We've been asked for a small three-legged walking robot by the firms that fit out science centres. Each one goes onto a customer's demonstration table, where visitors drive it from a hand-held radio. It should have character: rise and sink, lean, look about with two lit eyes, and also walk and turn. It should look made at a bench, not like a moulded toy. Plan on 50 a year, at about €450 each to make, without the radio.

Standing level, it has to fit a 250 mm cube at full height, whichever way it looks, and weigh under 550 g. I want at least 40 mm of rise. Standing up, the head should look 50° to each side and 20° up and down. Walking can be slow: 10 mm/s ahead, and a quarter turn within 30 seconds. It must run 1.2 hours on a charge, indoors, at up to 35 °C under show lights. Visitors will throw the sticks about, and that mustn't tip it over. They'll also handle it, so it should take 20 N pressed on the head, a 20 N landing on one foot and a 10 N knock on an eye without breaking. Site staff must be able to change any worn servo with hand tools and no glue.

Use our stock radio set. The transmitter's mixing can be programmed. The receiver has seven channels, runs on 4.8 to 7 V, measures 40 × 25 × 8 mm and takes three-pin servo plugs at 2.54 mm pitch. We have a general workshop for wood, metal, sheet and plastics, with a paint booth and an electronics bench. Outside we can get printing, moulding, casting, plating and circuit boards.

The designer's answer:

**How many motors a leg can afford**

The mass limit of 550 g and the fifty a year shape this robot more than its speed does. I start with the legs. A fully driven leg has a hip and a knee motor, or a hip that also swings fore and aft. Either adds three servos. At 43 g for a standard hobby servo that is 129 g, and my estimate for the robot with one servo a leg is already 463 g. The sum, 592 g, is over the limit, so each leg gets one servo at the hip and a passive knee.

The knee must still keep the shin upright. A rod from the top of the shin to a fixed post does this. The thigh is 40 mm, the rod 41 mm, the shin 34.5 mm from knee to ball, and the post stands 34.4 mm from the hip axis. That is nearly a parallelogram, and the shin's lean changes by only about 2° over the hip's travel of −55° to +71°. The linkage comes into line, or nearly so, only more than 20° beyond either end, so it never reaches that point.

With the shin's attitude held, a vertical force at the foot has a lever of at most 40 mm about the hip. The whole weight on one foot asks 4.5 N × 0.04 m = 0.18 N·m. Shared by three feet it is 0.06 N·m. A sub-micro servo stalls at 0.11 N·m and is out. The standard one stalls at 0.36 N·m and is rated at 0.12.

**Walking on feet that swing on one arc**

Such a foot can't be lifted, carried forward and set down along a separate path. Cycling three of them gets almost nowhere. So I give the robot a fourth support: a rubber skid under its belly, which takes the weight while the feet are reset. It touches at about +27° on all hips. For a step ahead the robot sits, rears back onto the rear foot while the lightened front feet slide forward, then pushes off.

The front leg planes point 45° forward of abreast. Spaced evenly at 120°, they would point only 30° forward, and an outward move of a foot would give 0.5 of its length ahead instead of 0.71. The rear leg points straight back. Its servo's lug plane lies 17.5 mm to the right, which brings the middle of the thigh within 1 mm of the centre line.

An on-board controller could play the steps, but the stock transmitter can be programmed, so it does the mixing and no computer is bought. It also holds the limits that should keep the robot upright. The mean of the front hips stays at or below +40° and no more than 55° above the rear hip, with further limits on leaning to a corner or a side. All six angles move in step at 150°/s at most.

**A chassis that takes screws in its edges**

Each leg servo stands on end, its lower lug on the deck's edge and its upper lug on an upright. The deck therefore needs thickness for screws in its edge. Oak 6.5 mm thick gives a 2 mm screw room, looks right and is routed without tooling. Aluminium of equal mass would be about 1.7 mm thick, too thin for that screw. Deck, uprights, upper plate, thighs, shins and head bracket all come from the same stock. Inside corners of the outlines have a radius of at least 1.6 mm for the cutter.

The uprights stand in housings 2 mm deep, glued and screwed. The front pair and the upper plate form a dowelled arch. The rod's post is aluminium, held by an M2 screw into a brass sleeve nut glued through the upright, so the oak carries no machine thread.

At the knee a 4 mm stainless tube runs in flanged brass bushes, with a collar at each end. Thigh and shin lie 7.5 mm apart, centre to centre. A 20 N landing bends the pin by 20 × 7.5 = 150 N·mm. Over a section modulus of 5.65 mm³ that is 27 MPa, a small part of the steel's yield. These small round pieces are turned, the pin from thick-walled tube and the others from bar.

**The head, and what fifty a year does to it**

Pan and nod use 8 g servos, and a 5 g servo rolls the bar that carries the eyes 86 mm apart. The pan servo drops into an open slot in the upper plate. The hole in its rear lug lies 12.6 mm behind the plate, so a 2 mm stainless strut from the deck carries it. The servo's grommet catches under the strut's printed head, and a glued head would trap the servo. So an M3 set screw, 5 mm long, holds the head on the strut, and servo and head lift off together.

The hood, belly shell, neck mount, head frame and eye hub have curved or awkward shapes. Moulds for them would be spread over fifty sets a year, which the €450 can't bear. They are sintered in PA12, with 1.2 mm general walls in the two shells, and the shells are smoothed and painted. The eye cups are printed in white resin.

**Power and leads**

With every servo stalled the rail needs 3 × 0.8 + 2 × 0.4 + 0.3 = 3.5 A. A pack of five NiMH cells, 6 V and 1,500 mAh, holds 9 Wh. It hangs under the deck, where its weight is low and its shell carries the skid. A small board holds the main switch, a resettable fuse, a charge socket and a 4 A regulator that keeps a fresh pack's 7.25 V down to 6 V. A slotted cover, sintered in PA12 and screwed to the rear upright, keeps fingers off the regulator. Two plugs share the current into the receiver. The left and rear leg leads are tied together between the servos, and the head's leads hang in a loop for slack.

**Putting it together and taking it apart**

The arch and rear upright go into the deck first, then the leg servos slide in from the side. Belly, board, regulator cover, strut, receiver and pan servo follow, then the legs and rods, the head from the neck up, and the hood last. To change a leg servo, staff take off the rod, post and leg, undo the lug screws, cut any cable ties on its lead and slide the servo out. The horn's screw is reached through an 8 mm hole in the thigh. To change the pan servo, they take off the head and neck, undo the servo's front lug screw and the strut's set screw, lift the servo off with the strut's head, and screw that head to the new one.

**Against the brief**

One change needed before release is not yet in the model: it still has the nylon-geared servos.

- **Cube of 250 mm:** met. With the thighs level, where its legs reach furthest, it is about 204 mm wide, and 183 mm deep with the head turned. At full height, with the hips at −55° and the head nodded, it is 211 mm high.
- **Under 550 g:** estimated at 463 g with nylon-geared servos; to be weighed with the metal-geared ones.
- **Rise of 40 mm:** met. From the skid to full height is 40 × (sin 27° + sin 55°) = 51 mm.
- **Looking about:** met standing up, with ±60° of pan and ±25° of nod. With a front hip above −18° (head fully down) or −8° (head level) the pan toward it is reduced, so that the eye clears the rod. Rolling the eyes reduces the downward nod.
- **Walking at 10 mm/s:** to be tested. I estimate 20 mm per 1.3 s step, or 15 mm/s. The front foot caps slide and will wear.
- **Quarter turn in 30 s:** to be tested. At 7° to 8° per 1.5 s it takes just under 20 s, but the robot sidles some 18 mm with each step.
- **Not tipping over:** to be tested with the programmed limits.
- **1.2 hours:** to be tested. At an average of 6 W, estimated with the nylon-geared servos, it uses 7.2 of the 9 Wh; their replacements may draw more.
- **35 °C:** to be tested. I estimate the bare regulator at 112 °C in 40 °C air with three hips stalled. That would burn a visitor's finger, so it has a cover with slots 2 mm wide, whose walls end 3 mm above the board. The cover also holds in some heat, and the board's edge below it stays bare to a finger; the test, with the metal-geared servos stalled, must show how hot cover, regulator and that edge then get.
- **Handling loads:** missed at the servos. Of the links, only the knee pin is shown to bear its load. The oak legs, the head's printed parts and the eye stalks, which see 10 × 30 = 300 N·mm at the hub, have still to be worked out. Among the servos, a hip gives way at 0.36/0.04 = 9 N on a foot, the nod at 0.11/0.01 = 11 N on the hood 10 mm from its axis, or less further out, the pan at 0.11/0.043 = 2.6 N on an eye pushed back, and the roll at 0.08/0.043 = 1.9 N on one pushed up or down. A sharp knock can strip nylon gears or bend the roll servo's plastic shaft. The shin's load also overhangs a front servo's boss by 14.6 mm with no second bearing. The cheap servos are the parts most likely to fail, so before release all six must be replaced by ones with metal gears and shafts, tested under the brief's three loads. These add mass and cost, and their stall current has to be checked against the resettable fuse and the 4 A regulator.
- **Servo changes without glue:** met. All six are held by screws alone; the pan servo, whose grommet catches under the strut's head, lifts off with that head once its set screw is loosened.
- **€450:** not costed. Parts and work must be priced before release, with the metal-geared servos in the sum. Routed oak, printing without moulds, hobby servos and the transmitter's own mixing serve it.
- **Stock radio:** the servos take six of its seven channels, and the regulated 6 V lies within the receiver's 4.8 to 7 V. The regulator can't raise a low pack's voltage, so whether the receiver still gets 4.8 V late in a charge, with servos stalled, has to be measured.

design.py (build123d, millimetres) builds the pieces and their assembly, and ends with product, the parts list, where each made piece names the folder of its shop programs. Its other words: bodies: what moves as one, the first standing still; joins: how the copies of a body hold; joints: a tree, each at 0 in the pose drawn; loops: pins that close a linkage; cables: drawn only; order: each copy with the way it comes from, and how far; show: about six seconds of the product at work; in_place: wound, tied or threaded where it sits; yearly: how many are made in a year; spec: the ratings, loads, sizes and flows of such a product; drives: what moves each axis; balances: it walks, flies, swims or balances. Part 1 of 3:

FILE: design.py
"""Three-legged radio-controlled walker: oak chassis and legs, six hobby servos, a hooded head with two lit eyes."""

from collections import namedtuple
from math import acos, atan2, cos, degrees, hypot, pi, radians, sin, tan

from build123d import *


# The body's frame has z = 0 on top of the deck, -y ahead and +x to the robot's left.
# A leg's frame has its origin on the hip axis, under the servo's lugs: u outward, v up, w along the shaft.

# Stance
LEFT_HIP, RIGHT_HIP, REAR_HIP = 38.5, -35.5, 3  # thighs above the deck's plane
PAN, NOD, ROLL = -31, 0, -12
BODY_ROLL, BODY_PITCH, BODY_HEIGHT = 15.2, -1.2, 59.1  # with all three feet on the floor
HIP_RANGE, PAN_RANGE, NOD_RANGE, ROLL_RANGE = (-55, 71), (-60, 60), (-25, 25), (-25, 25)

# What the maker programs into the robot's transmitter, a hand-held computer radio with swashplate mixing and mixer scripts
PULSE_GAP, RATE = 0.02, 150  # seconds; degrees a second at most, which every servo follows under load, and which is too slow to throw the body over
NOD_PER_ROLL = 1.8  # the lowest nod rises with the roll, so that the low eye passes over the uprights
PAN_AND_HIP, PAN_PER_NOD = 52, 0.4  # the most for a front hip and the pan toward it together, less with the head down: the eye keeps ahead of a rising rod
FRONT_CROUCH = 40  # the most for the mean of the two front hips, so that their feet stay ahead of the weight when the body pitches forward
NOSE_DIP, CORNER_DIP = 55, 85  # the most by which that mean, and either front hip alone, may be above the rear hip
SIDE_LEAN = 120  # the most for the rear hip and the difference of the front hips together, so that it doesn't roll over backward
# Steps, as (left, right, rear) hips. A foot only swings on one arc, so each step starts and ends on the skid, which takes the weight while the feet are reset.
SEATED = (25, 25, 70)  # the rear foot is off the floor and swung forward
WALK = [(-30, -30, 70), (40, 40, 0)]  # it rears back onto that foot while the lightened front feet slide ahead, then pushes off from it: about 20 mm in 1.3 s
TURN = [(70, 10, -10), (-10, 70, 10)]  # it leans left, then right: about 8 degrees to its left in 1.5 s, sidling to its right

# Oak and its screws
WOOD = 6.5
EASE = 1  # radius on all edges
CORNER = 1.6  # inside corners keep the cutter's radius
SCREW, PILOT, CLEAR = 2, 1.4, 2.1
SMALL_SCREW, SMALL_PILOT, SMALL_CLEAR = 1.4, 1, 1.5
PILOT_RUN = 1  # past a screw's tip
GLUE_GAP = 0.1
PRINT_PLAY, PRINT_PILOT, PRINT_CLEAR = 0.3, 1.6, 2.4  # in printed pieces: round what lies or is glued in them, and for a 2 mm screw
# Pilots are printed to size; the fitter clears the powder from them with a drill, by hand

# Leg servo: standard size, lug holes on 48 x 10, 24-tooth spline
SERVO_L, SERVO_W, SERVO_AXIS = 40, 20, 10
SERVO_DOWN, SERVO_SHOULDER, SERVO_UP = 26.7, 5.5, 9.8
SERVO_SEAMS = (-24, -5.5)
SERVO_COVER_L, SERVO_COVER_W = 35, 18.5
SERVO_BOSS_D, SERVO_BOSS_TOP = 13, 11.2
SERVO_MID = SERVO_L / 2 - SERVO_AXIS
LUG_SPAN, LUG_W, LUG_T, LUG_HOLE, LUG_PITCH, LUG_ACROSS = 53, 18, 2.5, 4.4, 48, 10
CASE_SCREWS = [(x, SERVO_MID + y) for x in (-7.5, 7.5) for y in (-17.5, 17.5)]
CASE_SCREW_L, CASE_SCREW_SINK = 28, 1.5
LEAD_EXIT = (0, -SERVO_AXIS - 1, -24.5)
SPLINE_D, SPLINE_TEETH, HORN_SCREW, HORN_SCREW_L = 5.8, 24, 2.5, 8
HORN_D, HORN_T, HORN_FACE, HORN_HUB_D, HORN_BOSS_D, HORN_BOSS_H = 24, 2, 15, 9, 7.8, 1.5
LABEL, LABEL_Y, MARK_DEPTH = (14, 13), 16.5, 0.15  # the label's recess in the gear cover
COVER_MARKS = [(0, 15, 7), (0, 22, 2.5), (0, 3, 2.5), (0, -1, 2.5), (-6, 3, 2.5), (6, 3, 2.5), (-6, 17, 2.5), (6, 17, 2.5)]  # x, y, diameter: the mould's marks on the bottom cover
HORN_HOLES = 8.5  # radius of the thigh's screws
WASHER_T = 0.5

# Chassis
SPLAY = 45  # front legs, forward of abreast
FRONT_HIP_X, REAR_HIP_X, REAR_HIP_Y, HIP_Z = 39.5, -17.5, 75.5, SERVO_AXIS
SEAT_OUT, SEAT_IN, SEAT_BACK = 9.5, -11, -20  # the deck under a servo: u, u, w
DECK_BAY = (0, -6.5, 55)  # x, y, radius
DECK_FLANK = [(42, 20, 18), (41.5, 48, 45), (31, REAR_HIP_Y + SEAT_IN, 3)]
SERVO_TOP = SERVO_L - SERVO_AXIS
WINDOW_PLAY, SLOT_PLAY = 0.4, 0.2  # over and beside a leg servo; on each side of the pan servo
UPRIGHT_TOP, UPRIGHT_NECK, UPRIGHT_HEEL = 44.5, -19, -26.5
UPRIGHT_TOE, HOUSING = -12.5, 2  # each upright's foot stands in a housing of this depth in the deck
FOOT_SCREWS, FOOT_SCREW_L = (-23, -16), 16  # u; the rear pair is countersunk, to clear the battery
DECK_HOLES, DECK_HOLE_D = [(36, 24), (29.5, 34)], 2  # two open holes in the left flank
LOW_LUG_V, HIGH_LUG_V, DOWEL_V = -HIP_Z - WOOD / 2, SERVO_MID + LUG_PITCH / 2, SERVO_TOP + WINDOW_PLAY + WOOD / 2
LOW_SCREW_L, HIGH_SCREW_L = 12, 8
DOWELS, DOWEL_D, DOWEL_L = (0.5, -15), 3, 15  # u; two in each end of the upper plate, flush with the upright
PLATE_Z = HIP_Z + SERVO_TOP + WINDOW_PLAY
PLATE_FRONT, PLATE_BACK, PLATE_OUT, PLATE_IN = -15, 12, 6.5, -20
RELIEF_HALF, RELIEF_RAMP, RELIEF_DEPTH = 3.2, 1.3, 1.1  # in each end of the plate, for the anchor nut's flange

# Leg
THIGH_L, HUB_R, KNEE_R, ACCESS_D = 40, 12.7, 7.3, 8
THIGH_OUTLINE = [(-HUB_R, -HUB_R, 12.5), (22, -13.2, 90), (THIGH_L + KNEE_R, -6.5, 8), (THIGH_L + KNEE_R, 8, 6.5), (22, 5.8, 45), (3, HUB_R, 12), (-HUB_R, HUB_R, 12.5)]
SHIN_TOP, ROD_L = 34.5, 41  # knee to ball, ball to ball
SHIN_OUTLINE = [(1.7, -70.8, 1.3), (5.4, -71.8, 1.3), (15.3, -42, 150), (19.8, 6, 90), (13, 33, 28), (1, 42, 7), (-5.5, 39.5, 4.2), (-5.5, -10.5, 3), (5, -28, 45), (5.8, -54, 60)]
TOE, TOE_LEAN = (3.3, -72.3), 15
CAP_L, CAP_TIP_W, CAP_TOP_W, CAP_WALL, CAP_EDGE = 9.5, 5.2, 7.2, 0.8, 1.5
KNEE_D, KNEE_PLAY, KNEE_BORE, KNEE_PIN_L = 4, 0.05, 2, 28
BUSH_D, BUSH_L, BUSH_FLANGE_D, BUSH_FLANGE_T = 6, 6.3, 10, 1  # the sleeve is glued in with epoxy
KNEE_WASHER_T, KNEE_FLOAT = 0.8, 0.1
KNEE_GAP = KNEE_WASHER_T + 2 * KNEE_FLOAT
COLLAR_D, COLLAR_L, SET_SCREW, SET_SCREW_PITCH = 8, 5, 3, 0.5
EDGE = 0.3  # chamfer on turned ends
ANCHOR = (-LUG_ACROSS / 2, HIGH_LUG_V)  # the upper lug's inner hole
ROD_W = HORN_FACE + WOOD / 2  # rod and thigh share a plane
BALL_D, BALL_FLAT, BALL_NECK_D, BALL_FOOT_D = 4.75, 1.9, 2.9, 4  # helicopter ball link, 4.75 ball
BALL_STAND = WOOD / 2 + KNEE_GAP
SOCKET_D, SOCKET_T, SOCKET_SHANK_D, SOCKET_L, SOCKET_FLOOR = 7, 2.6, 3.2, 9, 3.4
ROD_WIRE, ROD_THREAD, ROD_THREAD_L, ROD_END = 1.8, 2, 5.5, 4  # the threads lie in the sockets
POST_D, POST_FLANGE_D, POST_FLANGE_T = 3.6, 7, 1
POST_L = ROD_W - BALL_STAND - LUG_T
POST_SCREW_L, BALL_SCREW_L, THIGH_SCREW_L = 20, 12, 8
M2, M2_PITCH, M2_HEAD = 2, 0.4, (4, 1.6)
NUT_D, NUT_FLANGE_D, NUT_FLANGE_T, NUT_EDGE, NUT_THREAD_L, NUT_DRILLED = 3.4, 6, 0.8, 0.15, 4, 5.5  # a sleeve nut, through upright and lug from behind
NUT_NIP = 0.1  # the post's screw squeezes oak and lug by this much, and then holds the post tight on the sleeve's end
NUT_L = WOOD + LUG_T - NUT_NIP

# Head servos: sub-micro size, 20-tooth spline
Micro = namedtuple("Micro", "length width axis down up boss span pitch hole")
NECK_SERVO = Micro(22.8, 11.5, 6, 13.5, 5.5, 4, 32, 28, 2.1)
EYE_SERVO = Micro(20, 8.5, 4.5, 11.5, 5, 3.5, 27, 23.6, 1.5)
MICRO_LUG_T, MICRO_SPLINE_D, MICRO_TEETH, MICRO_SPLINE_H, MICRO_SCREW, MICRO_SCREW_L = 1.6, 3.9, 20, 3, 1.6, 5
ARM_HOLES, ARM_T, ARM_HUB_D, ARM_TIP_D, ARM_FLOOR = 6.5, 2, 6.5, 4, 1
PAN_HORN_D = 20
MICRO_GROMMET, MICRO_EXIT_Z = (1, 4.4, 2), 2  # the lead leaves the middle of the case's short end, this far above its bottom
LEAD_BEND = 3.5  # radius, for its three 1 mm wires
MICRO_ACCESS_D, ARM_SCREW_L, MICRO_LUG_SCREW_L, PAN_WASHER = 3.8, 5, 6, (1.7, 4, 0.3)


def horn_height(servo):
    return servo.up + servo.boss + MICRO_SPLINE_H + ARM_FLOOR


def lug_holes(servo):
    return [servo.length / 2 - servo.axis + way * servo.pitch / 2 for way in (-1, 1)]


# Neck. The head's frame has its origin on the nod axis, in the middle of the hood.
PAN_Y, PAN_Z = 16, PLATE_Z + WOOD
REAR_LUG_Y, PAN_SCREW_Y = (PAN_Y - y for y in lug_holes(NECK_SERVO))
STRUT_D, LEAD_ROOM = 2, 6  # the strut stands back from the pan servo's case, so that grommet and lead bend down freely in front of it
STRUT_Y = PAN_Y + NECK_SERVO.axis + LEAD_ROOM + STRUT_D / 2
STRUT_HEAD_W, STRUT_HEAD_H = 4.6, 8
STRUT_GRIP, STRUT_SCREW_L, STRUT_SCREW_DOWN = (10, 7), 5, 4.5  # round the strut, with a set screw from behind: once it is loosened, the head lifts off with the servo
STRUT_SEAT, STRUT_ROOF = 4, 1.5  # it stands on the floor of a hole in the deck, and bears under the roof of its head's socket
STRUT_L = STRUT_SEAT + PAN_Z - STRUT_ROOF
MOUNT_T, MOUNT_FOOT, MOUNT_POST_L, MOUNT_POST_W = 3, (18, 7.5), 5.5, 4.6
NOD_Y, NOD_Z = NECK_SERVO.axis - NECK_SERVO.length / 2, MOUNT_T + PRINT_PLAY + NECK_SERVO.width / 2
BRACKET_X, BRACKET_TOP = -12, 20
BRACKET_OUTLINE = [(-6, -10, 5), (6, -10, 5), (8.5, BRACKET_TOP, CORNER), (-11, BRACKET_TOP, CORNER)]
BRACKET_SCREWS, BRACKET_SCREW_L = (-6, 4), 12
NOD_LUG_X = BRACKET_X + horn_height(NECK_SERVO)

# Head
FRAME_T, FRAME_FRONT, FRAME_BACK, FRAME_TAIL, FRAME_SPINE_W, FRAME_HALF = 3, -10.5, 7.5, 40, 10, 18
FRAME_CORNER, FRAME_POST_L, FRAME_POST_W, PILLAR_D, PILLAR_TOP = 2, 5, 3, 5.5, 30
ROLL_Z, ROLL_LUG_Y = 15, FRAME_FRONT
HOOD_WALL, HOOD_FULLNESS, HOOD_SKIRT = 1.2, 3, -3
VISOR_PROUD = 0.9  # the visor laps over the hood, and is one piece with it
HOOD_ROWS = [(-42, 21, 19, 37), (-10, 21, 17, 36), (22, 20, 12, 34.5), (54, 17.5, 5, 28.5)]  # y, half width, shoulder, crown
HOOD_HEM = [(-45, 10.5, 0), (-34, 10.5, 4), (-27.5, 21, 5), (-18, 20, 4), (-17, 11, 6), (-8, 2.5, 12), (25, 7, 40), (37, 17, 20), (50, 33, 0)]  # y, z, radius; it arches over the stalks
VISOR_ROWS = [(0, -39.5, 27), (20, -34, 25), (44, -24, 20)]  # z, front, depth of its bow
VISOR_FLAP = [(-45, 9, 0), (-2, 14.5, 8), (-2, 28, 8), (-45, 43, 0)]  # y, z, radius
HOOD_SCREWS, HOOD_SCREW_L = (1, 24), (8, 10)  # y, length
WELL_D, WELL_FLOOR, HOOD_BOSS_D, HOOD_SCREW_Z = 10.5, 1.5, 8.5, 33.5
DIMPLE_D, DIMPLE_H = 9, 1.2  # a shallow dish round the rear screw
EYE_DROP, STALK_Y = 9, -4  # from the roll axis, and from the roll horn's face
HUB_HALF, HUB_D, HUB_T, HUB_ARM, HUB_WEB, HUB_SLOT = 13, 8.5, 4, (18, 6.5), 14, (11, 3.6)
HUB_NOTCH = (11, 1.8)  # width and depth of the flat between the two tubes
STALK_D, STALK_BORE, SPIGOT_D, SPIGOT_L = 8, 3, 6, 5  # bore and spigots
SPIGOT_FLAT, SPIGOT_PLAY = 2.2, 0.2  # a flat on the front of both spigots aims the eye
WAIST_AT, WAIST_L, WAIST_D = 3.5, 4, 6.8
EYE_X, CUP_D, CUP_L, CUP_MOUTH, CUP_LIP, CUP_STALK_AT, CUP_SEAT, CUP_SPIGOT_L = 43, 16, 11.5, 13, 0.8, 5, 5.5, 1.5
BEZEL_L, BEZEL_SEAM = 1.8, 0.3
STALK_L = EYE_X - CUP_SEAT - HUB_HALF
LED_D, LED_FLANGE_D, LED_H, LED_SEAT, LED_SEAT_L, LED_ROOM_D, LED_ROOM_FLOOR = 4.8, 5.8, 4.5, 5.5, 2, 4.6, 2  # 5 mm straw-hat lamp
EYE_PLUG, EYE_PLUG_Y = (8, 13, 5), 36

# Belly: five 2/3A cells, three above two
CELL_D, CELL_L, WRAP, PACK_END = 17, 29, 0.15, 1  # 2/3A cell; the shrink wrap; links, fuse strap and card at each end
CELLS = [(x * CELL_D, 0) for x in (-1, 0, 1)] + [(x * CELL_D / 2, -CELL_D * sin(radians(60))) for x in (-1, 1)]
PACK_R, PACK_L, PACK_GAP = CELL_D / 2 + WRAP, CELL_L + 2 * PACK_END, 1
BELLY_WALL, END_WALL, VALLEY_WALL, BELLY_RIM, BELLY_RIM_R, BELLY_EDGE = 1.2, 1.7, 0.8, 1.5, 3, 0.8
ROOM_R, ROOM_L = PACK_R + PRINT_PLAY, PACK_L + 2 * PRINT_PLAY
LOBE_R, BELLY_L = ROOM_R + BELLY_WALL, ROOM_L + 2 * END_WALL
BELLY_Y, BELLY_Z = 40, -WOOD - PACK_GAP - PACK_R
BELLY_RAKE = 3  # nose down: sitting on the skid, the robot leans back, and its weight lies well behind the skid's front edge
BELLY_SEAT = Pos(0, BELLY_Y, BELLY_Z) * Rot(BELLY_RAKE, 0, 0)
FOAM, FOAM_Y = (41, 14, 1.5), 36
EAR_W, EAR_T, EAR_END, GUSSET_H = 12, 2, 3.5, 5  # an ear at each end bolts the shell to the deck
STOP_Y, STOP_SCREW, STOP_L, STOP_CLEAR = 18, 3, 14, 3.4
EAR_SCREW_Y, EAR_SCREW_L = 60.5, 8
LEAD_SLOT_Y, LEAD_SLOT_W, LEAD_SLOT_DEPTH = 11.5, 4.5, 15  # open at the rim, so the pack drops in with its plug on
BELLY_LEAD = Pos(0.75 * CELL_D, LEAD_SLOT_Y, CELLS[4][1] / 2) * Rot(0, 120, 0) * Pos(0, 0, PACK_R)  # between two cells on the left
SKID_T, SKID_L, SKID_WRAP, SKID_DIP, SKID_FLAT, SKID_FLAP = 1.5, 33, 50, 7, 1.6, 3
STRAP_T, STRAP_W, STRAP_SLOT_TOP = 0.9, 5, -9  # the band lies on the pack, in a slot of the shell that the skid pad covers
HOOK_Y, HOOK_X, HOOK_L, HOOK_SHANK, HOOK_HEAD = 43, 46.5, 16, 5, (4, 1.4)
HOOK = (BELLY_SEAT.inverse() * Pos(HOOK_X - HOOK_SHANK / 2, HOOK_Y, -WOOD / 2)).position  # where the band hangs, in the belly's frame

# Radio and power
RECEIVER, RECEIVER_AT, RECEIVER_PAD, RECEIVER_PANEL = (40, 25, 8), (5, 43), (42, 29, 4), (27, 9, 0.3)
PIN_PITCH, PIN, PIN_H, CONTACT, RECEIVER_BOARD_T = 2.54, 0.64, 6, 0.6, 2  # servo plug, three pins at 2.54
PLUG, PLUG_WINDOW, PLUG_WINDOW_Z = (2.5, 7.8, 14), (0.6, 1.4, 2), 8.5  # each contact latches in a window
SLOT_Y = -RECEIVER[1] / 2 + 4.2
SLOTS = [13 - k * PIN_PITCH for k in range(8)]
BOARD, BOARD_AT, BOARD_STAND = (22, 28, 1.6), (-28.5, 34.5), 3
BOARD_TAB = (3.5, 29)  # x, y: its far corner; it lies beside the rear upright and carries the regulator
BOARD_HOLES, BOARD_HOLE_D, BOARD_CORNER, BOARD_SCREW_L = [(-8.2, -11), (8.2, -11), (8.2, 11)], 2.2, 1, 10
BOARD_OUTLINE = [(x, y, BOARD_CORNER) for x, y in ((-BOARD[0] / 2, -BOARD[1] / 2), (BOARD[0] / 2, -BOARD[1] / 2), (BOARD[0] / 2, BOARD[1] / 2),
                                                   (BOARD_TAB[0], BOARD[1] / 2), BOARD_TAB, (-BOARD[0] / 2, BOARD_TAB[1]))]
BATTERY_SOCKET, RADIO_SOCKET, EYE_SOCKET = (0, -10.4, 18), (5.2, -3.9, 18), (8.2, 3.9, 7)  # x, y, height; XT30, XT30 and JST ZH, each one block with its plug
CHARGE_SOCKET = (-4.7, -3.7, 5)  # JST PH, open toward the robot's right side
GUARD_U, GUARD_V, GUARD_W, GUARD_WALL = (-25.8, -10.8), (-2.4, 3), 16, 1.2  # the regulator's cover: u and v on the rear leg, and out from the upright's face
GUARD_SLOT, GUARD_SLOT_PITCH = (10, 2), 3.2  # too narrow for a finger, as is the 3 mm between its walls and the board
GUARD_FLANGE, GUARD_SCREWS, GUARD_SCREW_V, GUARD_SCREW_L = (11, 9), (-19.7, -14.3), 8, 6  # the screws lie above the upright's foot screws
TIES, TIE_D, TIE_W, TIE_T, TIE_HEAD = [((-4, -3, 8.5), (0.7, -0.3, -0.6)), ((-11, 2.1, 20), (0.05, -0.1, -1))], 7, 2.5, 1, (4.7, 3.6, 4)  # place, direction

Leg = namedtuple("Leg", "name frame hand hip shin_side")


def leg_frame(x, y, shaft):
    return Location(Plane((x, y, HIP_Z), x_dir=(-sin(radians(shaft)), cos(radians(shaft)), 0), z_dir=(cos(radians(shaft)), sin(radians(shaft)), 0)))


LEFT = Leg("left", leg_frame(FRONT_HIP_X, 0, 90 - SPLAY), -1, LEFT_HIP, 1)
RIGHT = Leg("right", leg_frame(-FRONT_HIP_X, 0, 90 + SPLAY), 1, RIGHT_HIP, 1)
REAR = Leg("rear", leg_frame(REAR_HIP_X, REAR_HIP_Y, 0), 1, REAR_HIP, -1)
LEGS = [LEFT, RIGHT, REAR]


def on_leg(leg, u, v, w, way=1):
    """A place on a leg, with z along the shaft (way 1) or against it."""
    return leg.frame * Pos(leg.hand * u, v, w) * Rot(0, 90 - 90 * way, 0)


def in_plan(leg, u, w):
    return tuple(on_leg(leg, u, 0, w).position)[:2]


def mirrored(corners):
    return [(-x, y, r) for x, y, r in reversed(corners)]


def outline(corners):
    """A face through (x, y, radius) corners."""
    with BuildSketch(mode=Mode.PRIVATE) as face:
        Polygon(*[(x, y) for x, y, _ in corners], align=None)
        for x, y, radius in corners:
            if radius:
                fillet(face.vertices().sort_by_distance((x, y, 0))[0], radius)
    return face.sketch


def spline_teeth(diameter, teeth):
    return outline([((diameter / 2 - 0.25 * (k % 2)) * cos(pi * k / teeth), (diameter / 2 - 0.25 * (k % 2)) * sin(pi * k / teeth), 0) for k in range(2 * teeth)])


UP = (Align.CENTER, Align.CENTER, Align.MIN)
DOWN = (Align.CENTER, Align.CENTER, Align.MAX)

# Oak pieces lie flat about z = 0. Holes: (x, y, diameter[, depth]) from the top; edge holes: (x, y, angle into the wood, diameter, depth);
# housings in the top: (x, y, angle); screw holes that are countersunk from below: (x, y).
Oak = namedtuple("Oak", "corners holes edge_holes housings sunk_holes", defaults=((), ()))
HOUSING_SIZE = (UPRIGHT_TOE - UPRIGHT_HEEL + 2 * GLUE_GAP, WOOD + 2 * GLUE_GAP, EASE + GLUE_GAP)
COUNTERSINK = 2 * SCREW + 0.2

FRONT_SEAT = [(*in_plan(LEFT, -1, SEAT_BACK), 12), (*in_plan(LEFT, SEAT_OUT, SEAT_BACK), CORNER), (*in_plan(LEFT, SEAT_OUT, 0), CORNER), (*in_plan(LEFT, SEAT_IN, 0), CORNER)]
REAR_SEAT = [(*in_plan(REAR, SEAT_IN, 0), CORNER), (*in_plan(REAR, SEAT_OUT, 0), CORNER), (*in_plan(REAR, SEAT_OUT, SEAT_BACK), 3), (*in_plan(REAR, -15, SEAT_BACK), 20)]
BOARD_SCREWS = [(BOARD_AT[0] + x, BOARD_AT[1] + y) for x, y in BOARD_HOLES]
INTO_SEAT = {"left": 270 - SPLAY, "right": 270 + SPLAY, "rear": 180}
DECK = Oak(
    [DECK_BAY, *FRONT_SEAT, *DECK_FLANK, *REAR_SEAT, *mirrored(FRONT_SEAT + DECK_FLANK[:2])],
    [*[(*in_plan(leg, u, -WOOD / 2), CLEAR) for leg in (LEFT, RIGHT) for u in FOOT_SCREWS], (0, STOP_Y, STOP_CLEAR), (0, EAR_SCREW_Y, PILOT),
     *[(x, y, PILOT) for x, y in BOARD_SCREWS], *[(x, y, DECK_HOLE_D) for x, y in DECK_HOLES], (0, STRUT_Y, STRUT_D + GLUE_GAP, STRUT_SEAT)],
    [*[(*in_plan(leg, u * LUG_ACROSS / 2, 0), INTO_SEAT[leg.name], PILOT, LOW_SCREW_L - LUG_T + PILOT_RUN) for leg in LEGS for u in (-1, 1)],
     *[(side * DECK_FLANK[0][0], HOOK_Y, 90 + 90 * side, PILOT, HOOK_L - HOOK_X + DECK_FLANK[0][0] + PILOT_RUN) for side in (-1, 1)]],
    [(*in_plan(leg, (UPRIGHT_HEEL + UPRIGHT_TOE) / 2, -WOOD / 2), INTO_SEAT[leg.name] - 90) for leg in LEGS],
    [in_plan(REAR, u, -WOOD / 2) for u in FOOT_SCREWS])

WINDOW_U, WINDOW_V, FOOT_V = -SERVO_W / 2 - WINDOW_PLAY, SERVO_TOP + WINDOW_PLAY, -HIP_Z - HOUSING
REAR_UPRIGHT = Oak(
    [(UPRIGHT_HEEL, FOOT_V, 1.2), (UPRIGHT_TOE, FOOT_V, 1.2), (UPRIGHT_TOE, HOUSING - HIP_Z, 10), (WINDOW_U, 0, 10), (WINDOW_U, WINDOW_V, CORNER),
     (SEAT_OUT, WINDOW_V, 1.2), (SEAT_OUT, UPRIGHT_TOP, 3.5), (UPRIGHT_NECK, UPRIGHT_TOP, 6), (UPRIGHT_HEEL, 1 - HIP_Z, 10)],
    [(*ANCHOR, NUT_D + GLUE_GAP), (LUG_ACROSS / 2, HIGH_LUG_V, PILOT)],
    [(u, FOOT_V, 90, PILOT, FOOT_SCREW_L - WOOD + HOUSING + PILOT_RUN) for u in FOOT_SCREWS])
UPRIGHT = REAR_UPRIGHT._replace(holes=[*REAR_UPRIGHT.holes, *[(u, DOWEL_V, DOWEL_D + GLUE_GAP) for u in DOWELS]])
REAR_UPRIGHT = REAR_UPRIGHT._replace(holes=[*REAR_UPRIGHT.holes, *[(u, GUARD_SCREW_V, PILOT) for u in GUARD_SCREWS]])  # it alone carries the regulator's cover

PLATE_END = in_plan(LEFT, PLATE_OUT, -WOOD)
SLOT_HALF, SLOT_END = NECK_SERVO.width / 2 + SLOT_PLAY, PAN_Y + NECK_SERVO.axis - NECK_SERVO.length - SLOT_PLAY
RELIEF = [(*in_plan(LEFT, ANCHOR[0] + u, -WOOD - depth), CORNER)
          for u, depth in ((RELIEF_HALF + RELIEF_RAMP, 0), (RELIEF_HALF, RELIEF_DEPTH), (-RELIEF_HALF, RELIEF_DEPTH), (-RELIEF_HALF - RELIEF_RAMP, 0))]
PLATE_SIDE = [(PLATE_END[0] + (PLATE_FRONT - PLATE_END[1]) * tan(radians(SPLAY)), PLATE_FRONT, CORNER), (*PLATE_END, CORNER), *RELIEF,
              (*in_plan(LEFT, PLATE_IN, -WOOD), 3), (SLOT_HALF, PLATE_BACK, CORNER), (SLOT_HALF, SLOT_END, CORNER)]
UPPER_PLATE = Oak(
    PLATE_SIDE + mirrored(PLATE_SIDE),
    [(0, PAN_SCREW_Y, SMALL_PILOT)],
    [(*in_plan(leg, u, -WOOD), INTO_SEAT[leg.name], DOWEL_D + GLUE_GAP, DOWEL_L - WOOD + GLUE_GAP) for leg in (LEFT, RIGHT) for u in DOWELS])

THIGH = Oak(THIGH_OUTLINE, [(0, 0, ACCESS_D), (THIGH_L, 0, BUSH_D), (-HORN_HOLES, 0, PILOT), (HORN_HOLES, 0, PILOT)], [])
SHIN = Oak(SHIN_OUTLINE, [(0, 0, BUSH_D), (0, SHIN_TOP, PILOT)], [])
BRACKET = Oak(BRACKET_OUTLINE, [(0, 0, MICRO_ACCESS_D), (0, -ARM_HOLES, SMALL_PILOT), (0, ARM_HOLES, SMALL_PILOT)],
              [(y, BRACKET_TOP, 270, PILOT, BRACKET_SCREW_L - FRAME_T + PILOT_RUN) for y in BRACKET_SCREWS])


def oak_piece(oak):
    with BuildPart() as piece:
        extrude(outline(oak.corners), WOOD / 2, both=True)
        fillet(piece.edges().group_by(Axis.Z)[0] + piece.edges().group_by(Axis.Z)[-1], EASE)
        for x, y, diameter, *depth in oak.holes:
            with Locations((x, y, WOOD / 2)):
                Hole(diameter / 2, *depth)
        for x, y, angle, diameter, depth in oak.edge_holes:
            with Locations(Plane((x, y, 0), z_dir=(cos(radians(angle)), sin(radians(angle)), 0))):
                Cylinder(diameter / 2, depth, align=UP, mode=Mode.SUBTRACT)
        for x, y, angle in oak.housings:
            with BuildSketch(Plane.XY.offset(WOOD / 2)):
                with Locations((x, y)):
                    RectangleRounded(*HOUSING_SIZE, rotation=angle)
            extrude(amount=-HOUSING, mode=Mode.SUBTRACT)
        for x, y in oak.sunk_holes:
            with Locations(Plane((x, y, -WOOD / 2), z_dir=(0, 0, -1))):
                CounterSinkHole(CLEAR / 2, COUNTERSINK / 2, counter_sink_angle=90)
    return piece.part


def make_deck():
    return oak_piece(DECK)


def make_upright():
    return oak_piece(UPRIGHT)


def make_rear_upright():
    return oak_piece(REAR_UPRIGHT)


def make_upper_plate():
    return oak_piece(UPPER_PLATE)


def make_thigh():
    return oak_piece(THIGH)


def make_shin():
    return oak_piece(SHIN)


def make_head_bracket():
    return oak_piece(BRACKET)


def turned(profile):
    """A round piece from its (radius, z) half section."""
    with BuildPart() as piece:
        with BuildSketch(Plane.XZ):
            Polygon(*profile, align=None)
        revolve(axis=Axis.Z)
    return piece.part


def make_knee_pin():
    with BuildPart() as pin:
        Cylinder((KNEE_D - KNEE_PLAY) / 2, KNEE_PIN_L)
        chamfer(pin.edges().filter_by(GeomType.CIRCLE), EDGE)
        Hole(KNEE_BORE / 2)
    return pin.part


def make_knee_bush():
    with BuildPart() as bush:
        Cylinder(BUSH_FLANGE_D / 2, BUSH_FLANGE_T, align=UP)
        Cylinder((BUSH_D - GLUE_GAP) / 2, BUSH_L, align=DOWN)
        Hole(KNEE_D / 2)
        chamfer(bush.edges().group_by(Axis.Z)[0] + bush.edges().group_by(Axis.Z)[-1], EDGE)
    return bush.part


def make_knee_collar():
    with BuildPart() as collar:
        Cylinder(COLLAR_D / 2, COLLAR_L, align=UP)
        Hole(KNEE_D / 2)
        chamfer(collar.edges().filter_by(GeomType.CIRCLE), EDGE)
        with Locations(Plane.YZ * Pos(0, COLLAR_L / 2)):
            Cylinder(SET_SCREW / 2, COLLAR_D, align=UP, mode=Mode.SUBTRACT)
    return collar.part


def make_anchor_post():
    with BuildPart() as post:
        Cylinder(POST_D / 2, POST_L, align=UP)
        Cylinder(POST_FLANGE_D / 2, POST_FLANGE_T, align=UP)
        chamfer(post.edges().group_by(Axis.Z)[-1], EDGE)
        Hole(CLEAR / 2)
    return post.part


def make_anchor_nut():
    with BuildPart() as nut:
        Cylinder(NUT_FLANGE_D / 2, NUT_FLANGE_T, align=UP)
        Cylinder(NUT_D / 2, NUT_L, align=DOWN)
        chamfer(nut.edges().group_by(Axis.Z)[0], NUT_EDGE)
        with Locations(Plane((0, 0, -NUT_L), z_dir=(0, 0, -1))):
            Hole(M2 / 2, NUT_THREAD_L)
            Hole((M2 - M2_PITCH) / 2, NUT_DRILLED)
    return nut.part


def make_link_rod():
    length = ROD_L - 2 * ROD_END
    with BuildPart() as rod:
        Cylinder(ROD_WIRE / 2, length)
        with Locations(*[(0, 0, end * (length - ROD_THREAD_L) / 2) for end in (-1, 1)]):
            Cylinder(ROD_THREAD / 2, ROD_THREAD_L)
    return rod.part


def make_neck_strut():
    with BuildPart() as strut:
        Cylinder(STRUT_D / 2, STRUT_L, align=UP)
        chamfer(strut.edges().filter_by(GeomType.CIRCLE), EDGE)
    return strut.part


def make_strut_head():
    """Sits on the strut and reaches forward, above the lead, under the pan servo's rear lug, which lies on z = 0."""
    reach = STRUT_Y - REAR_LUG_Y
    with BuildPart() as head:
        with BuildSketch():
            with Locations((0, -reach / 2)):
                SlotCenterToCenter(reach, STRUT_HEAD_W, rotation=90)
            with Locations((0, (STRUT_GRIP[0] - STRUT_GRIP[1]) / 2)):
                SlotOverall(*STRUT_GRIP, rotation=90)
        extrude(amount=-STRUT_HEAD_H)
        with Locations(Plane((0, 0, -STRUT_HEAD_H), z_dir=(0, 0, -1))):
            CounterSinkHole((STRUT_D + PRINT_PLAY) / 2, (STRUT_D + PRINT_PLAY) / 2 + EDGE, STRUT_HEAD_H - STRUT_ROOF, counter_sink_angle=90)
        with Locations((0, -reach)):
            Hole(PRINT_PILOT / 2)
        with Locations(Plane((0, 0, -STRUT_SCREW_DOWN), z_dir=(0, 1, 0))):
            Cylinder(SET_SCREW / 2, STRUT_GRIP[0], align=UP, mode=Mode.SUBTRACT)
    return head.part


def make_neck_mount():
    """Lies on the pan horn and carries the nod servo by its lugs."""
    reach = NECK_SERVO.pitch / 2
    with BuildPart() as mount:
        with BuildSketch():
            SlotOverall(*MOUNT_FOOT)
            with Locations((NOD_LUG_X + MOUNT_POST_L / 2, 0)):
                Rectangle(MOUNT_POST_L, 2 * reach + MOUNT_POST_W)
        extrude(amount=MOUNT_T)
        with BuildSketch(Plane.YZ.offset(NOD_LUG_X)):
            with Locations((-reach, NOD_Z), (reach, NOD_Z)):
                Circle(MOUNT_POST_W / 2)
                Rectangle(MOUNT_POST_W, NOD_Z, align=(Align.CENTER, Align.MAX))
                Circle(PRINT_PILOT / 2, mode=Mode.SUBTRACT)
        extrude(amount=MOUNT_POST_L)
        Hole(MICRO_ACCESS_D / 2)
        with Locations((-ARM_HOLES, 0, MOUNT_T), (ARM_HOLES, 0, MOUNT_T)):
            Hole(SMALL_PILOT / 2, MOUNT_T)
    return mount.part


def make_head_frame():
    """Screwed on top of the oak bracket; carries the roll servo and the hood."""
    with BuildPart() as frame:
        with BuildSketch(Plane.XY.offset(BRACKET_TOP)) as shelf:
            Polygon((-FRAME_HALF, FRAME_FRONT), (FRAME_HALF, FRAME_FRONT), (FRAME_HALF, FRAME_FRONT + FRAME_POST_L), (FRAME_SPINE_W / 2, FRAME_BACK), (FRAME_SPINE_W / 2, FRAME_TAIL),
                    (-FRAME_SPINE_W / 2, FRAME_TAIL), (-FRAME_SPINE_W / 2, FRAME_BACK), (-FRAME_HALF, FRAME_BACK), align=None)
            fillet(shelf.vertices().filter_by(lambda corner: corner.Y > 0), FRAME_CORNER)
            with Locations(*[(BRACKET_X - WOOD / 2, y) for y in BRACKET_SCREWS]):
                Circle(PRINT_CLEAR / 2, mode=Mode.SUBTRACT)
        extrude(amount=FRAME_T)
        with BuildSketch(Plane.XZ.offset(-ROLL_LUG_Y)):
            with Locations(*[(x, ROLL_Z) for x in lug_holes(EYE_SERVO)]):
                Circle(FRAME_POST_W / 2)
                Rectangle(FRAME_POST_W, BRACKET_TOP - ROLL_Z + FRAME_T / 2, align=(Align.CENTER, Align.MIN))
                Circle(SMALL_PILOT / 2, mode=Mode.SUBTRACT)
        extrude(amount=-FRAME_POST_L)
        with BuildSketch(Plane.XY.offset(BRACKET_TOP + FRAME_T)):
            with Locations(*[(0, y) for y in HOOD_SCREWS]):
                Circle(PILLAR_D / 2)
                Circle(PRINT_PILOT / 2, mode=Mode.SUBTRACT)
        extrude(amount=PILLAR_TOP - BRACKET_TOP - FRAME_T)
    return frame.part


def hood_body(grow):
    """The arched body of the hood, larger all round by grow."""
    with BuildPart() as body:
        for y, half, shoulder, crown in HOOD_ROWS:
            half, rise, power = half + grow, crown + grow - shoulder, 2 / HOOD_FULLNESS
            quarter = [(half * cos(radians(a)) ** power, shoulder + rise * sin(radians(a)) ** power) for a in (0, 18, 36, 54, 72)]
            side = [(half, HOOD_SKIRT - grow), (half, shoulder / 2), *quarter]
            with BuildSketch(Plane.XZ.offset(-y)):
                with BuildLine():
                    arch = Spline(*side, (0, shoulder + rise), *[(-x, z) for x, z in reversed(side)], tangents=((0, 1), (0, -1)))
                    Line(arch @ 1, arch @ 0)
                make_face()
        loft()
    return body.part


def visor_room(shrink):
    """All that lies behind the bowed, leaning visor."""
    half, back = HOOD_ROWS[0][1] + 2 * HOOD_WALL - shrink, HOOD_ROWS[-1][0] + 5
    with BuildPart() as room:
        for z, front, bow in VISOR_ROWS:
            with BuildSketch(Plane.XY.offset(z)):
                with BuildLine():
                    Bezier((half, front + bow), (half, front + shrink), (0, front + shrink), weights=(1, 0.75, 1))
                    Bezier((0, front + shrink), (-half, front + shrink), (-half, front + bow), weights=(1, 0.75, 1))
                    Polyline((-half, front + bow), (-half - 3, back), (half + 3, back), (half, front + bow))
                make_face()
        loft()
    return room.part


def make_hood():
    wide = 2 * HOOD_ROWS[0][1]
    top = VISOR_ROWS[-1][0]
    with BuildPart() as hollow:
        add(hood_body(-HOOD_WALL))
        add(visor_room(HOOD_WALL), mode=Mode.INTERSECT)
        for y, diameter in zip(HOOD_SCREWS, (WELL_D + 2 * HOOD_WALL, HOOD_BOSS_D)):  # screw bosses
            with Locations((0, y, PILLAR_TOP)):
                Cylinder(diameter / 2, top, align=UP, mode=Mode.SUBTRACT)
    with BuildPart() as hood:
        add(hood_body(VISOR_PROUD))
        extrude(Plane.YZ * outline(VISOR_FLAP), wide, both=True, mode=Mode.INTERSECT)
        add(hood_body(0))
        add(visor_room(0), mode=Mode.INTERSECT)
        add(hollow.part, mode=Mode.SUBTRACT)
        extrude(Plane.YZ * outline([*HOOD_HEM, (HOOD_HEM[-1][0], top, 0), (HOOD_HEM[0][0], top, 0)]), wide, both=True, mode=Mode.INTERSECT)
        with Locations((0, HOOD_SCREWS[0], PILLAR_TOP + WELL_FLOOR)):
            Cylinder(WELL_D / 2, top, align=UP, mode=Mode.SUBTRACT)
            Hole(PRINT_CLEAR / 2)
        with Locations((0, HOOD_SCREWS[1], HOOD_SCREW_Z)):
            CounterSinkHole(PRINT_CLEAR / 2, SCREW, counter_sink_angle=90)
            Cone(SCREW, DIMPLE_D / 2, DIMPLE_H, align=UP, mode=Mode.SUBTRACT)
    return hood.part


def spigot_socket(turn):
    """The section of the socket for a stalk's spigot, with its flat toward turn."""
    with BuildSketch(mode=Mode.PRIVATE) as face:
        Circle((SPIGOT_D + SPIGOT_PLAY) / 2)
        with PolarLocations(SPIGOT_FLAT + SPIGOT_PLAY / 2 + SPIGOT_D / 2, 1, turn):
            Rectangle(SPIGOT_D, SPIGOT_D, mode=Mode.SUBTRACT)
    return face.sketch


def make_eye_hub():
    """On the roll horn's face at y = 0; the stalks are glued into its tube."""
    tube = Plane.YZ * Pos(STALK_Y, -EYE_DROP)
    with BuildPart() as hub:
        with BuildSketch(Plane.XZ):
            SlotOverall(*HUB_ARM)
            Rectangle(HUB_WEB, EYE_DROP, align=(Align.CENTER, Align.MAX))
            Circle(MICRO_ACCESS_D / 2, mode=Mode.SUBTRACT)
            with Locations((-ARM_HOLES, 0), (ARM_HOLES, 0)):
                Circle(SMALL_PILOT / 2, mode=Mode.SUBTRACT)
        extrude(amount=HUB_T)
        with Locations(tube):
            Cylinder(HUB_D / 2, 2 * HUB_HALF)
            Cylinder(STALK_BORE / 2, 2 * HUB_HALF, mode=Mode.SUBTRACT)
        for side in (-1, 1):
            extrude(tube * Pos(0, 0, side * HUB_HALF) * spigot_socket(180), SPIGOT_L + SPIGOT_PLAY, both=True, mode=Mode.SUBTRACT)
        with Locations((0, STALK_Y - HUB_D / 2, -EYE_DROP)):
            Box(HUB_NOTCH[0], 2 * HUB_NOTCH[1], HUB_D, mode=Mode.SUBTRACT)
        with BuildSketch(Plane.XZ.offset(-STALK_Y)):  # way out for the lamps' wires
            with Locations((0, -EYE_DROP)):
                SlotOverall(*HUB_SLOT)
        extrude(amount=-STALK_D, mode=Mode.SUBTRACT)
    return hub.part


def make_eye_stalk():
    with BuildPart() as stalk:
        with BuildSketch(Plane.XZ):
            with BuildLine():
                Polyline((STALK_D / 2, WAIST_AT), (STALK_D / 2, 0), (SPIGOT_D / 2, 0), (SPIGOT_D / 2, -SPIGOT_L), (0, -SPIGOT_L), (0, STALK_L + CUP_SPIGOT_L),
                         (SPIGOT_D / 2, STALK_L + CUP_SPIGOT_L), (SPIGOT_D / 2, STALK_L), (STALK_D / 2, STALK_L), (STALK_D / 2, WAIST_AT + WAIST_L))
                ThreePointArc((STALK_D / 2, WAIST_AT + WAIST_L), (WAIST_D / 2, WAIST_AT + WAIST_L / 2), (STALK_D / 2, WAIST_AT))
            make_face()
        revolve(axis=Axis.Z)
        chamfer(stalk.edges().group_by(Axis.Z)[0] + stalk.edges().group_by(Axis.Z)[-1], EDGE)
        Hole(STALK_BORE / 2)
        for shoulder, end in (0, Align.MAX), (STALK_L, Align.MIN):
            with Locations((0, -SPIGOT_FLAT, shoulder)):
                Box(SPIGOT_D, SPIGOT_D, SPIGOT_L, align=(Align.CENTER, Align.MAX, end), mode=Mode.SUBTRACT)
    return stalk.part


def make_eye_cup():
    """Opens toward +z; the stalk comes in from +x."""
    seat = (LED_FLANGE_D + PRINT_PLAY) / 2
    with BuildPart() as cup:
        with BuildSketch(Plane.XZ) as section:
            with Locations((0, CUP_L)):
                Ellipse(CUP_D / 2, CUP_L)
            Rectangle(CUP_D, CUP_L, align=Align.MIN, mode=Mode.INTERSECT)
            fillet(section.vertices().sort_by(Axis.X)[-1], CUP_LIP)
            Polygon((0, LED_ROOM_FLOOR), (LED_ROOM_D / 2, LED_ROOM_FLOOR), (LED_ROOM_D / 2, LED_SEAT), (seat, LED_SEAT), (seat, LED_SEAT + LED_SEAT_L),
                    (CUP_MOUTH / 2, CUP_L), (0, CUP_L), align=None, mode=Mode.SUBTRACT)
            with Locations((CUP_D / 2, CUP_L - BEZEL_L)):
                Rectangle(2 * BEZEL_SEAM, BEZEL_SEAM, mode=Mode.SUBTRACT)
        revolve(axis=Axis.Z)
        axis = Plane.YZ * Pos(0, CUP_STALK_AT)
        for diameter, floor in (STALK_D + PRINT_PLAY, CUP_SEAT), (STALK_BORE, 0):
            with Locations(axis * Pos(0, 0, floor)):
                Cylinder(diameter / 2, CUP_D, align=UP, mode=Mode.SUBTRACT)
        extrude(axis * Pos(0, 0, CUP_SEAT - CUP_SPIGOT_L - GLUE_GAP) * spigot_socket(90), CUP_D, mode=Mode.SUBTRACT)
    return cup.part


def lobes(radius, valley=0):
    """The outline round the five cells: radius from their axes, and sunk by valley between them."""
    with BuildSketch(mode=Mode.PRIVATE) as face:
        Polygon(CELLS[0], CELLS[3], CELLS[4], CELLS[2], align=None)
        if valley:
            with Locations(*CELLS):
                Circle(radius)
            notches = [corner for corner in face.vertices() if sum(abs(hypot(corner.X - x, corner.Y - y) - radius) < 1e-3 for x, y in CELLS) == 2]
            fillet(notches, (CELL_D**2 / 4 + (radius - valley) ** 2 - radius**2) / (2 * valley))
        else:
            offset(amount=radius)
    return face.sketch


def make_belly_shell():
    """A tub round the pack, along y, with the upper cells' axes at z = 0. Its valleys stay outside the pack's wrap."""
    under_deck = BELLY_SEAT.inverse() * Pos(0, 0, -WOOD)
    with BuildPart() as shell:
        extrude(Plane.XZ * lobes(LOBE_R, LOBE_R - PACK_R - VALLEY_WALL), BELLY_L / 2, both=True)
        fillet(shell.edges().group_by(Axis.Y)[0] + shell.edges().group_by(Axis.Y)[-1], BELLY_EDGE)
        with BuildSketch(Plane(under_deck)):  # the ears
            with Locations((0, (STOP_Y + EAR_SCREW_Y) / 2)):
                RectangleRounded(EAR_W, EAR_SCREW_Y - STOP_Y + 2 * EAR_END, EAR_END)
            for y, diameter in (STOP_Y, STOP_CLEAR), (EAR_SCREW_Y, PRINT_CLEAR):
                with Locations((0, y)):
                    Circle(diameter / 2, mode=Mode.SUBTRACT)
        extrude(amount=-EAR_T)
        with BuildSketch(*[Plane(under_deck * Location(Plane.YZ.offset(side * (EAR_W - BELLY_WALL) / 2))) for side in (-1, 1)]):  # their gussets
            with Locations(((STOP_Y + EAR_SCREW_Y) / 2, -EAR_T)):
                Trapezoid(EAR_SCREW_Y - STOP_Y, GUSSET_H, 45, rotation=180, align=(Align.CENTER, Align.MIN))
        extrude(amount=BELLY_WALL / 2, both=True)
        split(bisect_by=Plane(under_deck), keep=Keep.BOTTOM)
        extrude(Plane.XZ * lobes(ROOM_R, PRINT_PLAY), ROOM_L / 2, both=True, mode=Mode.SUBTRACT)
        Box(2 * (CELL_D + ROOM_R), ROOM_L, CELL_D, align=UP, mode=Mode.SUBTRACT)
        with BuildSketch(Plane.YZ):  # the sides end in a rim, which runs out into the end walls
            with Locations((0, BELLY_RIM + CELL_D / 2)):
                RectangleRounded(ROOM_L, CELL_D, BELLY_RIM_R)
            with Locations((HOOK.Y, STRAP_SLOT_TOP - CELL_D)):
                RectangleRounded(STRAP_W + 2 * PRINT_PLAY, 2 * CELL_D, 1)
        extrude(amount=2 * CELL_D, both=True, mode=Mode.SUBTRACT)
        with BuildSketch(Plane.YZ):
            with Locations((LEAD_SLOT_Y, 0)):
                SlotOverall(2 * LEAD_SLOT_DEPTH, LEAD_SLOT_W, rotation=90)
        extrude(amount=2 * CELL_D, mode=Mode.SUBTRACT)
    return shell.part


SKID_DIP_R = (CELL_D / 2 - LOBE_R * sin(radians(SKID_DIP)) - SKID_FLAT * cos(radians(SKID_DIP))) / sin(radians(SKID_DIP))


def under_lobe(radius, angle, on=0):
    """A point round the lower left cell, angle outward from straight down, and on along the tangent."""
    x, z = CELLS[4]
    a = radians(angle)
    return (x + radius * sin(a) + on * cos(a), z - radius * cos(a) + on * sin(a))

def make_skid_pad():
    """Rubber sheet wrapped under the two lower lobes."""
    with BuildPart() as pad:
        with BuildSketch(Plane.XZ):
            with BuildLine():
                ends = []
                for r in (LOBE_R, LOBE_R + SKID_T):
                    x, z = under_lobe(r, -SKID_DIP, -SKID_FLAT)
                    dip = TangentArc((x, z), (-x, z), tangent=(-cos(radians(SKID_DIP)), sin(radians(SKID_DIP))), mode=Mode.PRIVATE)
                    add(dip.trim(0, 0.5))
                    Line((x, z), under_lobe(r, -SKID_DIP))
                    ThreePointArc(under_lobe(r, -SKID_DIP), under_lobe(r, 0), under_lobe(r, SKID_WRAP))
                    Line(under_lobe(r, SKID_WRAP), under_lobe(r, SKID_WRAP, SKID_FLAP))
                    ends.append((dip @ 0.5, under_lobe(r, SKID_WRAP, SKID_FLAP)))
                for inner, outer in zip(*ends):
                    Line(inner, outer)
            make_face()
            mirror(about=Plane.YZ)
        extrude(amount=SKID_L / 2, both=True)
    return pad.part


def make_power_board():
    with BuildPart() as board:
        with BuildSketch():
            add(outline(BOARD_OUTLINE))
            with Locations(*BOARD_HOLES):
                Circle(BOARD_HOLE_D / 2, mode=Mode.SUBTRACT)
        extrude(amount=BOARD[2])
    return board.part


def make_regulator_cover():
    """Stands out from the rear upright's face, at x = 0, with y and z from the rear hip's axis. It is open below, and behind, where the rear servo closes it."""
    (front, back), (low, top) = GUARD_U, GUARD_V
    with BuildPart() as cover:
        with Locations((0, front, low)):
            Box(GUARD_W, back - front, top - low, align=(Align.MAX, Align.MIN, Align.MIN))
        with Locations((0, back, low)):
            Box(GUARD_W - GUARD_WALL, back - front - GUARD_WALL, top - low - GUARD_WALL, align=(Align.MAX, Align.MAX, Align.MIN), mode=Mode.SUBTRACT)
        with BuildSketch(Plane.XY.offset(top)):
            with Locations((-GUARD_W / 2, (front + back) / 2)):
                with GridLocations(0, GUARD_SLOT_PITCH, 1, 4):
                    SlotOverall(*GUARD_SLOT)
        extrude(amount=-GUARD_WALL, mode=Mode.SUBTRACT)
        with Locations((0, sum(GUARD_SCREWS) / 2, top - GUARD_WALL)):
            Box(GUARD_WALL, GUARD_FLANGE[0], GUARD_FLANGE[1] + GUARD_WALL, align=(Align.MAX, Align.CENTER, Align.MIN))
        with Locations(*[Plane((-GUARD_WALL, u, GUARD_SCREW_V), z_dir=(-1, 0, 0)) for u in GUARD_SCREWS]):
            Hole(PRINT_CLEAR / 2)
    return cover.part


# Bought parts


def make_leg_servo_case():
    with BuildPart() as case:
        with BuildSketch(Plane.XY.offset(-SERVO_DOWN)):
            with Locations((0, SERVO_MID)):
                RectangleRounded(SERVO_W, SERVO_L, 1.5)
        extrude(amount=SERVO_DOWN + SERVO_SHOULDER)
        fillet(case.edges().group_by(Axis.Z)[0], 0.6)
        with BuildSketch(Plane.XY.offset(SERVO_SHOULDER)):  # gear cover
            with Locations((0, SERVO_COVER_L / 2 - SERVO_COVER_W / 2)):
                RectangleRounded(SERVO_COVER_W, SERVO_COVER_L, 3)
        extrude(amount=SERVO_UP - SERVO_SHOULDER)
        chamfer(case.edges().group_by(Axis.Z)[-1], 1)
        Cylinder(SERVO_BOSS_D / 2, SERVO_BOSS_TOP, align=UP)
        with BuildSketch():  # lugs
            with Locations((0, SERVO_MID)):
                RectangleRounded(LUG_W, LUG_SPAN, 1.5)
                with GridLocations(LUG_ACROSS, LUG_PITCH, 2, 2):
                    Circle(LUG_HOLE / 2, mode=Mode.SUBTRACT)
                with GridLocations(LUG_ACROSS, LUG_SPAN, 2, 2):
                    Rectangle(2, 4, mode=Mode.SUBTRACT)
        extrude(amount=LUG_T)
        with BuildSketch(Plane.YZ):  # ribs on the lugs
            with Locations((SERVO_MID, LUG_T)):
                Trapezoid(LUG_SPAN - 1, 2.5, 22, align=(Align.CENTER, Align.MIN))
        extrude(amount=0.7, both=True)
        for z in SERVO_SEAMS:
            with BuildSketch(Plane.XY.offset(z)):
                with Locations((0, SERVO_MID)):
                    Rectangle(SERVO_W + 1, SERVO_L + 1)
                    RectangleRounded(SERVO_W - 0.5, SERVO_L - 0.5, 1.3, mode=Mode.SUBTRACT)
            extrude(amount=0.3, mode=Mode.SUBTRACT)
        with Locations((0, LABEL_Y, SERVO_UP)):
            Box(*LABEL, MARK_DEPTH, align=DOWN, mode=Mode.SUBTRACT)
        for x, y, diameter in COVER_MARKS:
            with Locations((x, y, -SERVO_DOWN)):
                Cylinder(diameter / 2, MARK_DEPTH, align=UP, mode=Mode.SUBTRACT)
        with Locations(LEAD_EXIT):  # the lead's grommet
            Box(5, 2.5, 2.6, align=(Align.CENTER, Align.MIN, Align.CENTER))
        with Locations(*[(x, y, -SERVO_DOWN) for x, y in CASE_SCREWS]):
            Cylinder(2, CASE_SCREW_SINK, align=UP, mode=Mode.SUBTRACT)
            Cylinder(SCREW / 2, CASE_SCREW_SINK + CASE_SCREW_L, align=UP, mode=Mode.SUBTRACT)
        with Locations((0, 0, SERVO_BOSS_TOP)):
            Hole(SPLINE_D / 2 + 0.05, SERVO_BOSS_TOP - SERVO_SHOULDER)
    return case.part


def servo_output(diameter, teeth, low, boss, top, screw):
    with BuildPart() as output:
        with Locations((0, 0, low)):
            Cylinder(diameter / 2, boss - low, align=UP)
        extrude(Plane.XY.offset(boss) * spline_teeth(diameter, teeth), top - boss)
        with Locations((0, 0, top)):
            Hole(screw / 2, top - low - 1)
    return output.part


def make_leg_servo_output():
    return servo_output(SPLINE_D, SPLINE_TEETH, SERVO_SHOULDER + 0.05, SERVO_BOSS_TOP, HORN_FACE, HORN_SCREW)


def make_leg_horn():
    with BuildPart() as horn:
        with BuildSketch(Plane.XY.offset(HORN_FACE)):
            Circle(HORN_D / 2)
            with PolarLocations(HORN_HOLES, 2):
                Circle(CLEAR / 2, mode=Mode.SUBTRACT)
            for radius, start in (7, 90), (10, 90), (9.5, 45), (9.5, 135):
                with PolarLocations(radius, 2, start):
                    Circle(0.6, mode=Mode.SUBTRACT)
        extrude(amount=-HORN_T)
        with Locations((0, 0, HORN_FACE)):
            Cylinder(HORN_HUB_D / 2, HORN_FACE - SERVO_BOSS_TOP - 0.4, align=DOWN)
            Cylinder(HORN_BOSS_D / 2, HORN_BOSS_H, align=UP)
        extrude(spline_teeth(SPLINE_D, SPLINE_TEETH), HORN_FACE, mode=Mode.SUBTRACT)
        Hole(HORN_SCREW / 2 + 0.1)
    return horn.part


def micro_case(servo):
    """Shaft along z, lugs on z = 0, the long end toward +x."""
    middle = servo.length / 2 - servo.axis
    with BuildPart() as case:
        with BuildSketch(Plane.XY.offset(-servo.down)):
            with Locations((middle, 0)):
                RectangleRounded(servo.length, servo.width, 1.5)
        extrude(amount=servo.down + servo.up)
        with BuildSketch():
            with Locations((middle, 0)):
                RectangleRounded(servo.span, servo.width - 1, 1.5)
            with Locations(*[(x, 0) for x in lug_holes(servo)]):
                Circle(servo.hole / 2, mode=Mode.SUBTRACT)
        extrude(amount=MICRO_LUG_T)
        with BuildSketch(Plane.XY.offset(servo.up)):  # gear cover
            Circle(servo.width / 2 - 0.2)
            with Locations((servo.width / 2, 0)):
                Circle(servo.width / 4)
        extrude(amount=servo.boss)
        for z in (3 - servo.down, MICRO_LUG_T + 1):  # seams
            with BuildSketch(Plane.XY.offset(z)):
                with Locations((middle, 0)):
                    Rectangle(servo.length + 1, servo.width + 1)
                    RectangleRounded(servo.length - 0.4, servo.width - 0.4, 1.3, mode=Mode.SUBTRACT)
            extrude(amount=0.25, mode=Mode.SUBTRACT)
        with Locations((-servo.axis, 0, MICRO_EXIT_Z - servo.down)):
            Box(*MICRO_GROMMET, align=(Align.MAX, Align.CENTER, Align.CENTER))
        with Locations((0, 0, servo.up + servo.boss)):
            Hole(MICRO_SPLINE_D / 2 + 0.05, servo.boss - 0.45)
    return case.part


def make_neck_servo_case():
    return micro_case(NECK_SERVO)


def make_eye_servo_case():
    return micro_case(EYE_SERVO)


def micro_output(servo):
    top = servo.up + servo.boss
    return servo_output(MICRO_SPLINE_D, MICRO_TEETH, servo.up + 0.5, top, top + MICRO_SPLINE_H, MICRO_SCREW)


def make_neck_servo_output():
    return micro_output(NECK_SERVO)


def make_eye_servo_output():
    return micro_output(EYE_SERVO)


def micro_horn(plan):
    """Its face lies on z = 0, the hub below."""
    with BuildPart() as horn:
        extrude(plan, -ARM_T)
        with Locations((-ARM_HOLES, 0), (ARM_HOLES, 0)):
            Hole(SMALL_CLEAR / 2)
        Cylinder(ARM_HUB_D / 2, ARM_FLOOR + MICRO_SPLINE_H - 0.4, align=DOWN)
        extrude(Plane.XY.offset(-ARM_FLOOR) * spline_teeth(MICRO_SPLINE_D, MICRO_TEETH), -MICRO_SPLINE_H, mode=Mode.SUBTRACT)
        Hole(MICRO_SCREW / 2 + 0.05)
    return horn.part


def make_arm_horn():
    with BuildSketch() as plan:
        Circle(ARM_HUB_D / 2)
        with Locations((-ARM_HOLES, 0), (ARM_HOLES, 0)):
            Circle(ARM_TIP_D / 2)
        Polygon((-ARM_HOLES, -ARM_TIP_D / 2), (0, -ARM_HUB_D / 2 + 0.2), (ARM_HOLES, -ARM_TIP_D / 2), (ARM_HOLES, ARM_TIP_D / 2), (0, ARM_HUB_D / 2 - 0.2), (-ARM_HOLES, ARM_TIP_D / 2), align=None)
    return micro_horn(plan.sketch)


def make_pan_horn():
    with BuildSketch() as plan:
        Circle(PAN_HORN_D / 2)
    return micro_horn(plan.sketch)


def make_link_ball():
    """Its centre is the origin; the foot stands at -z."""
    with BuildPart() as ball:
        Sphere(BALL_D / 2)
        split(bisect_by=Plane.XY.offset(BALL_FLAT), keep=Keep.BOTTOM)
        Cylinder(BALL_NECK_D / 2, BALL_STAND, align=DOWN)
        with Locations((0, 0, -BALL_STAND)):
            Cylinder(BALL_FOOT_D / 2, 1.2, align=UP)
        Hole(CLEAR / 2)
    return ball.part


def make_link_socket():
    with BuildPart() as socket:
        Cylinder(SOCKET_D / 2, SOCKET_T)
        fillet(socket.edges().filter_by(GeomType.CIRCLE), 0.5)
        with Locations(Plane.YZ):
            Cylinder(SOCKET_SHANK_D / 2, SOCKET_L, align=UP)
        Sphere(BALL_D / 2 + 0.03, mode=Mode.SUBTRACT)
        Hole(BALL_D / 2 - 0.3)
        with Locations(Plane.YZ.offset(SOCKET_L)):
            Hole(ROD_THREAD / 2, SOCKET_L - SOCKET_FLOOR)
    return socket.part


def make_foot_cap():
    """Stretched over the toe, in the shin's frame."""
    toe = Pos(*TOE) * Rot(0, 0, -TOE_LEAN)
    flare = (CAP_TOP_W - CAP_TIP_W) / 2
    sleeve = [(-CAP_TIP_W / 2, 0, CAP_EDGE + 0.1), (CAP_TIP_W / 2, 0, CAP_EDGE + 0.1), (CAP_TOP_W / 2 + flare, 2 * CAP_L, 2), (-CAP_TOP_W / 2 - flare, 2 * CAP_L, 2)]
    with BuildPart() as cap:
        extrude(toe * outline(sleeve), WOOD / 2 + CAP_WALL, both=True)
        fillet(cap.edges().group_by(Axis.Z)[0] + cap.edges().group_by(Axis.Z)[-1], CAP_EDGE)
        with Locations(toe * Pos(0, 2 * CAP_L)):
            Box(2 * CAP_L, 2 * CAP_L, 2 * WOOD, mode=Mode.SUBTRACT)
        add(make_shin(), mode=Mode.SUBTRACT)
    return cap.part


def make_battery():
    """The pack in its shrink wrap, which spans the valleys between the cells."""
    with BuildPart() as pack:
        extrude(Plane.XZ * lobes(PACK_R), PACK_L / 2, both=True)
        fillet(pack.edges().group_by(Axis.Y)[0] + pack.edges().group_by(Axis.Y)[-1], PACK_END)
    return pack.part
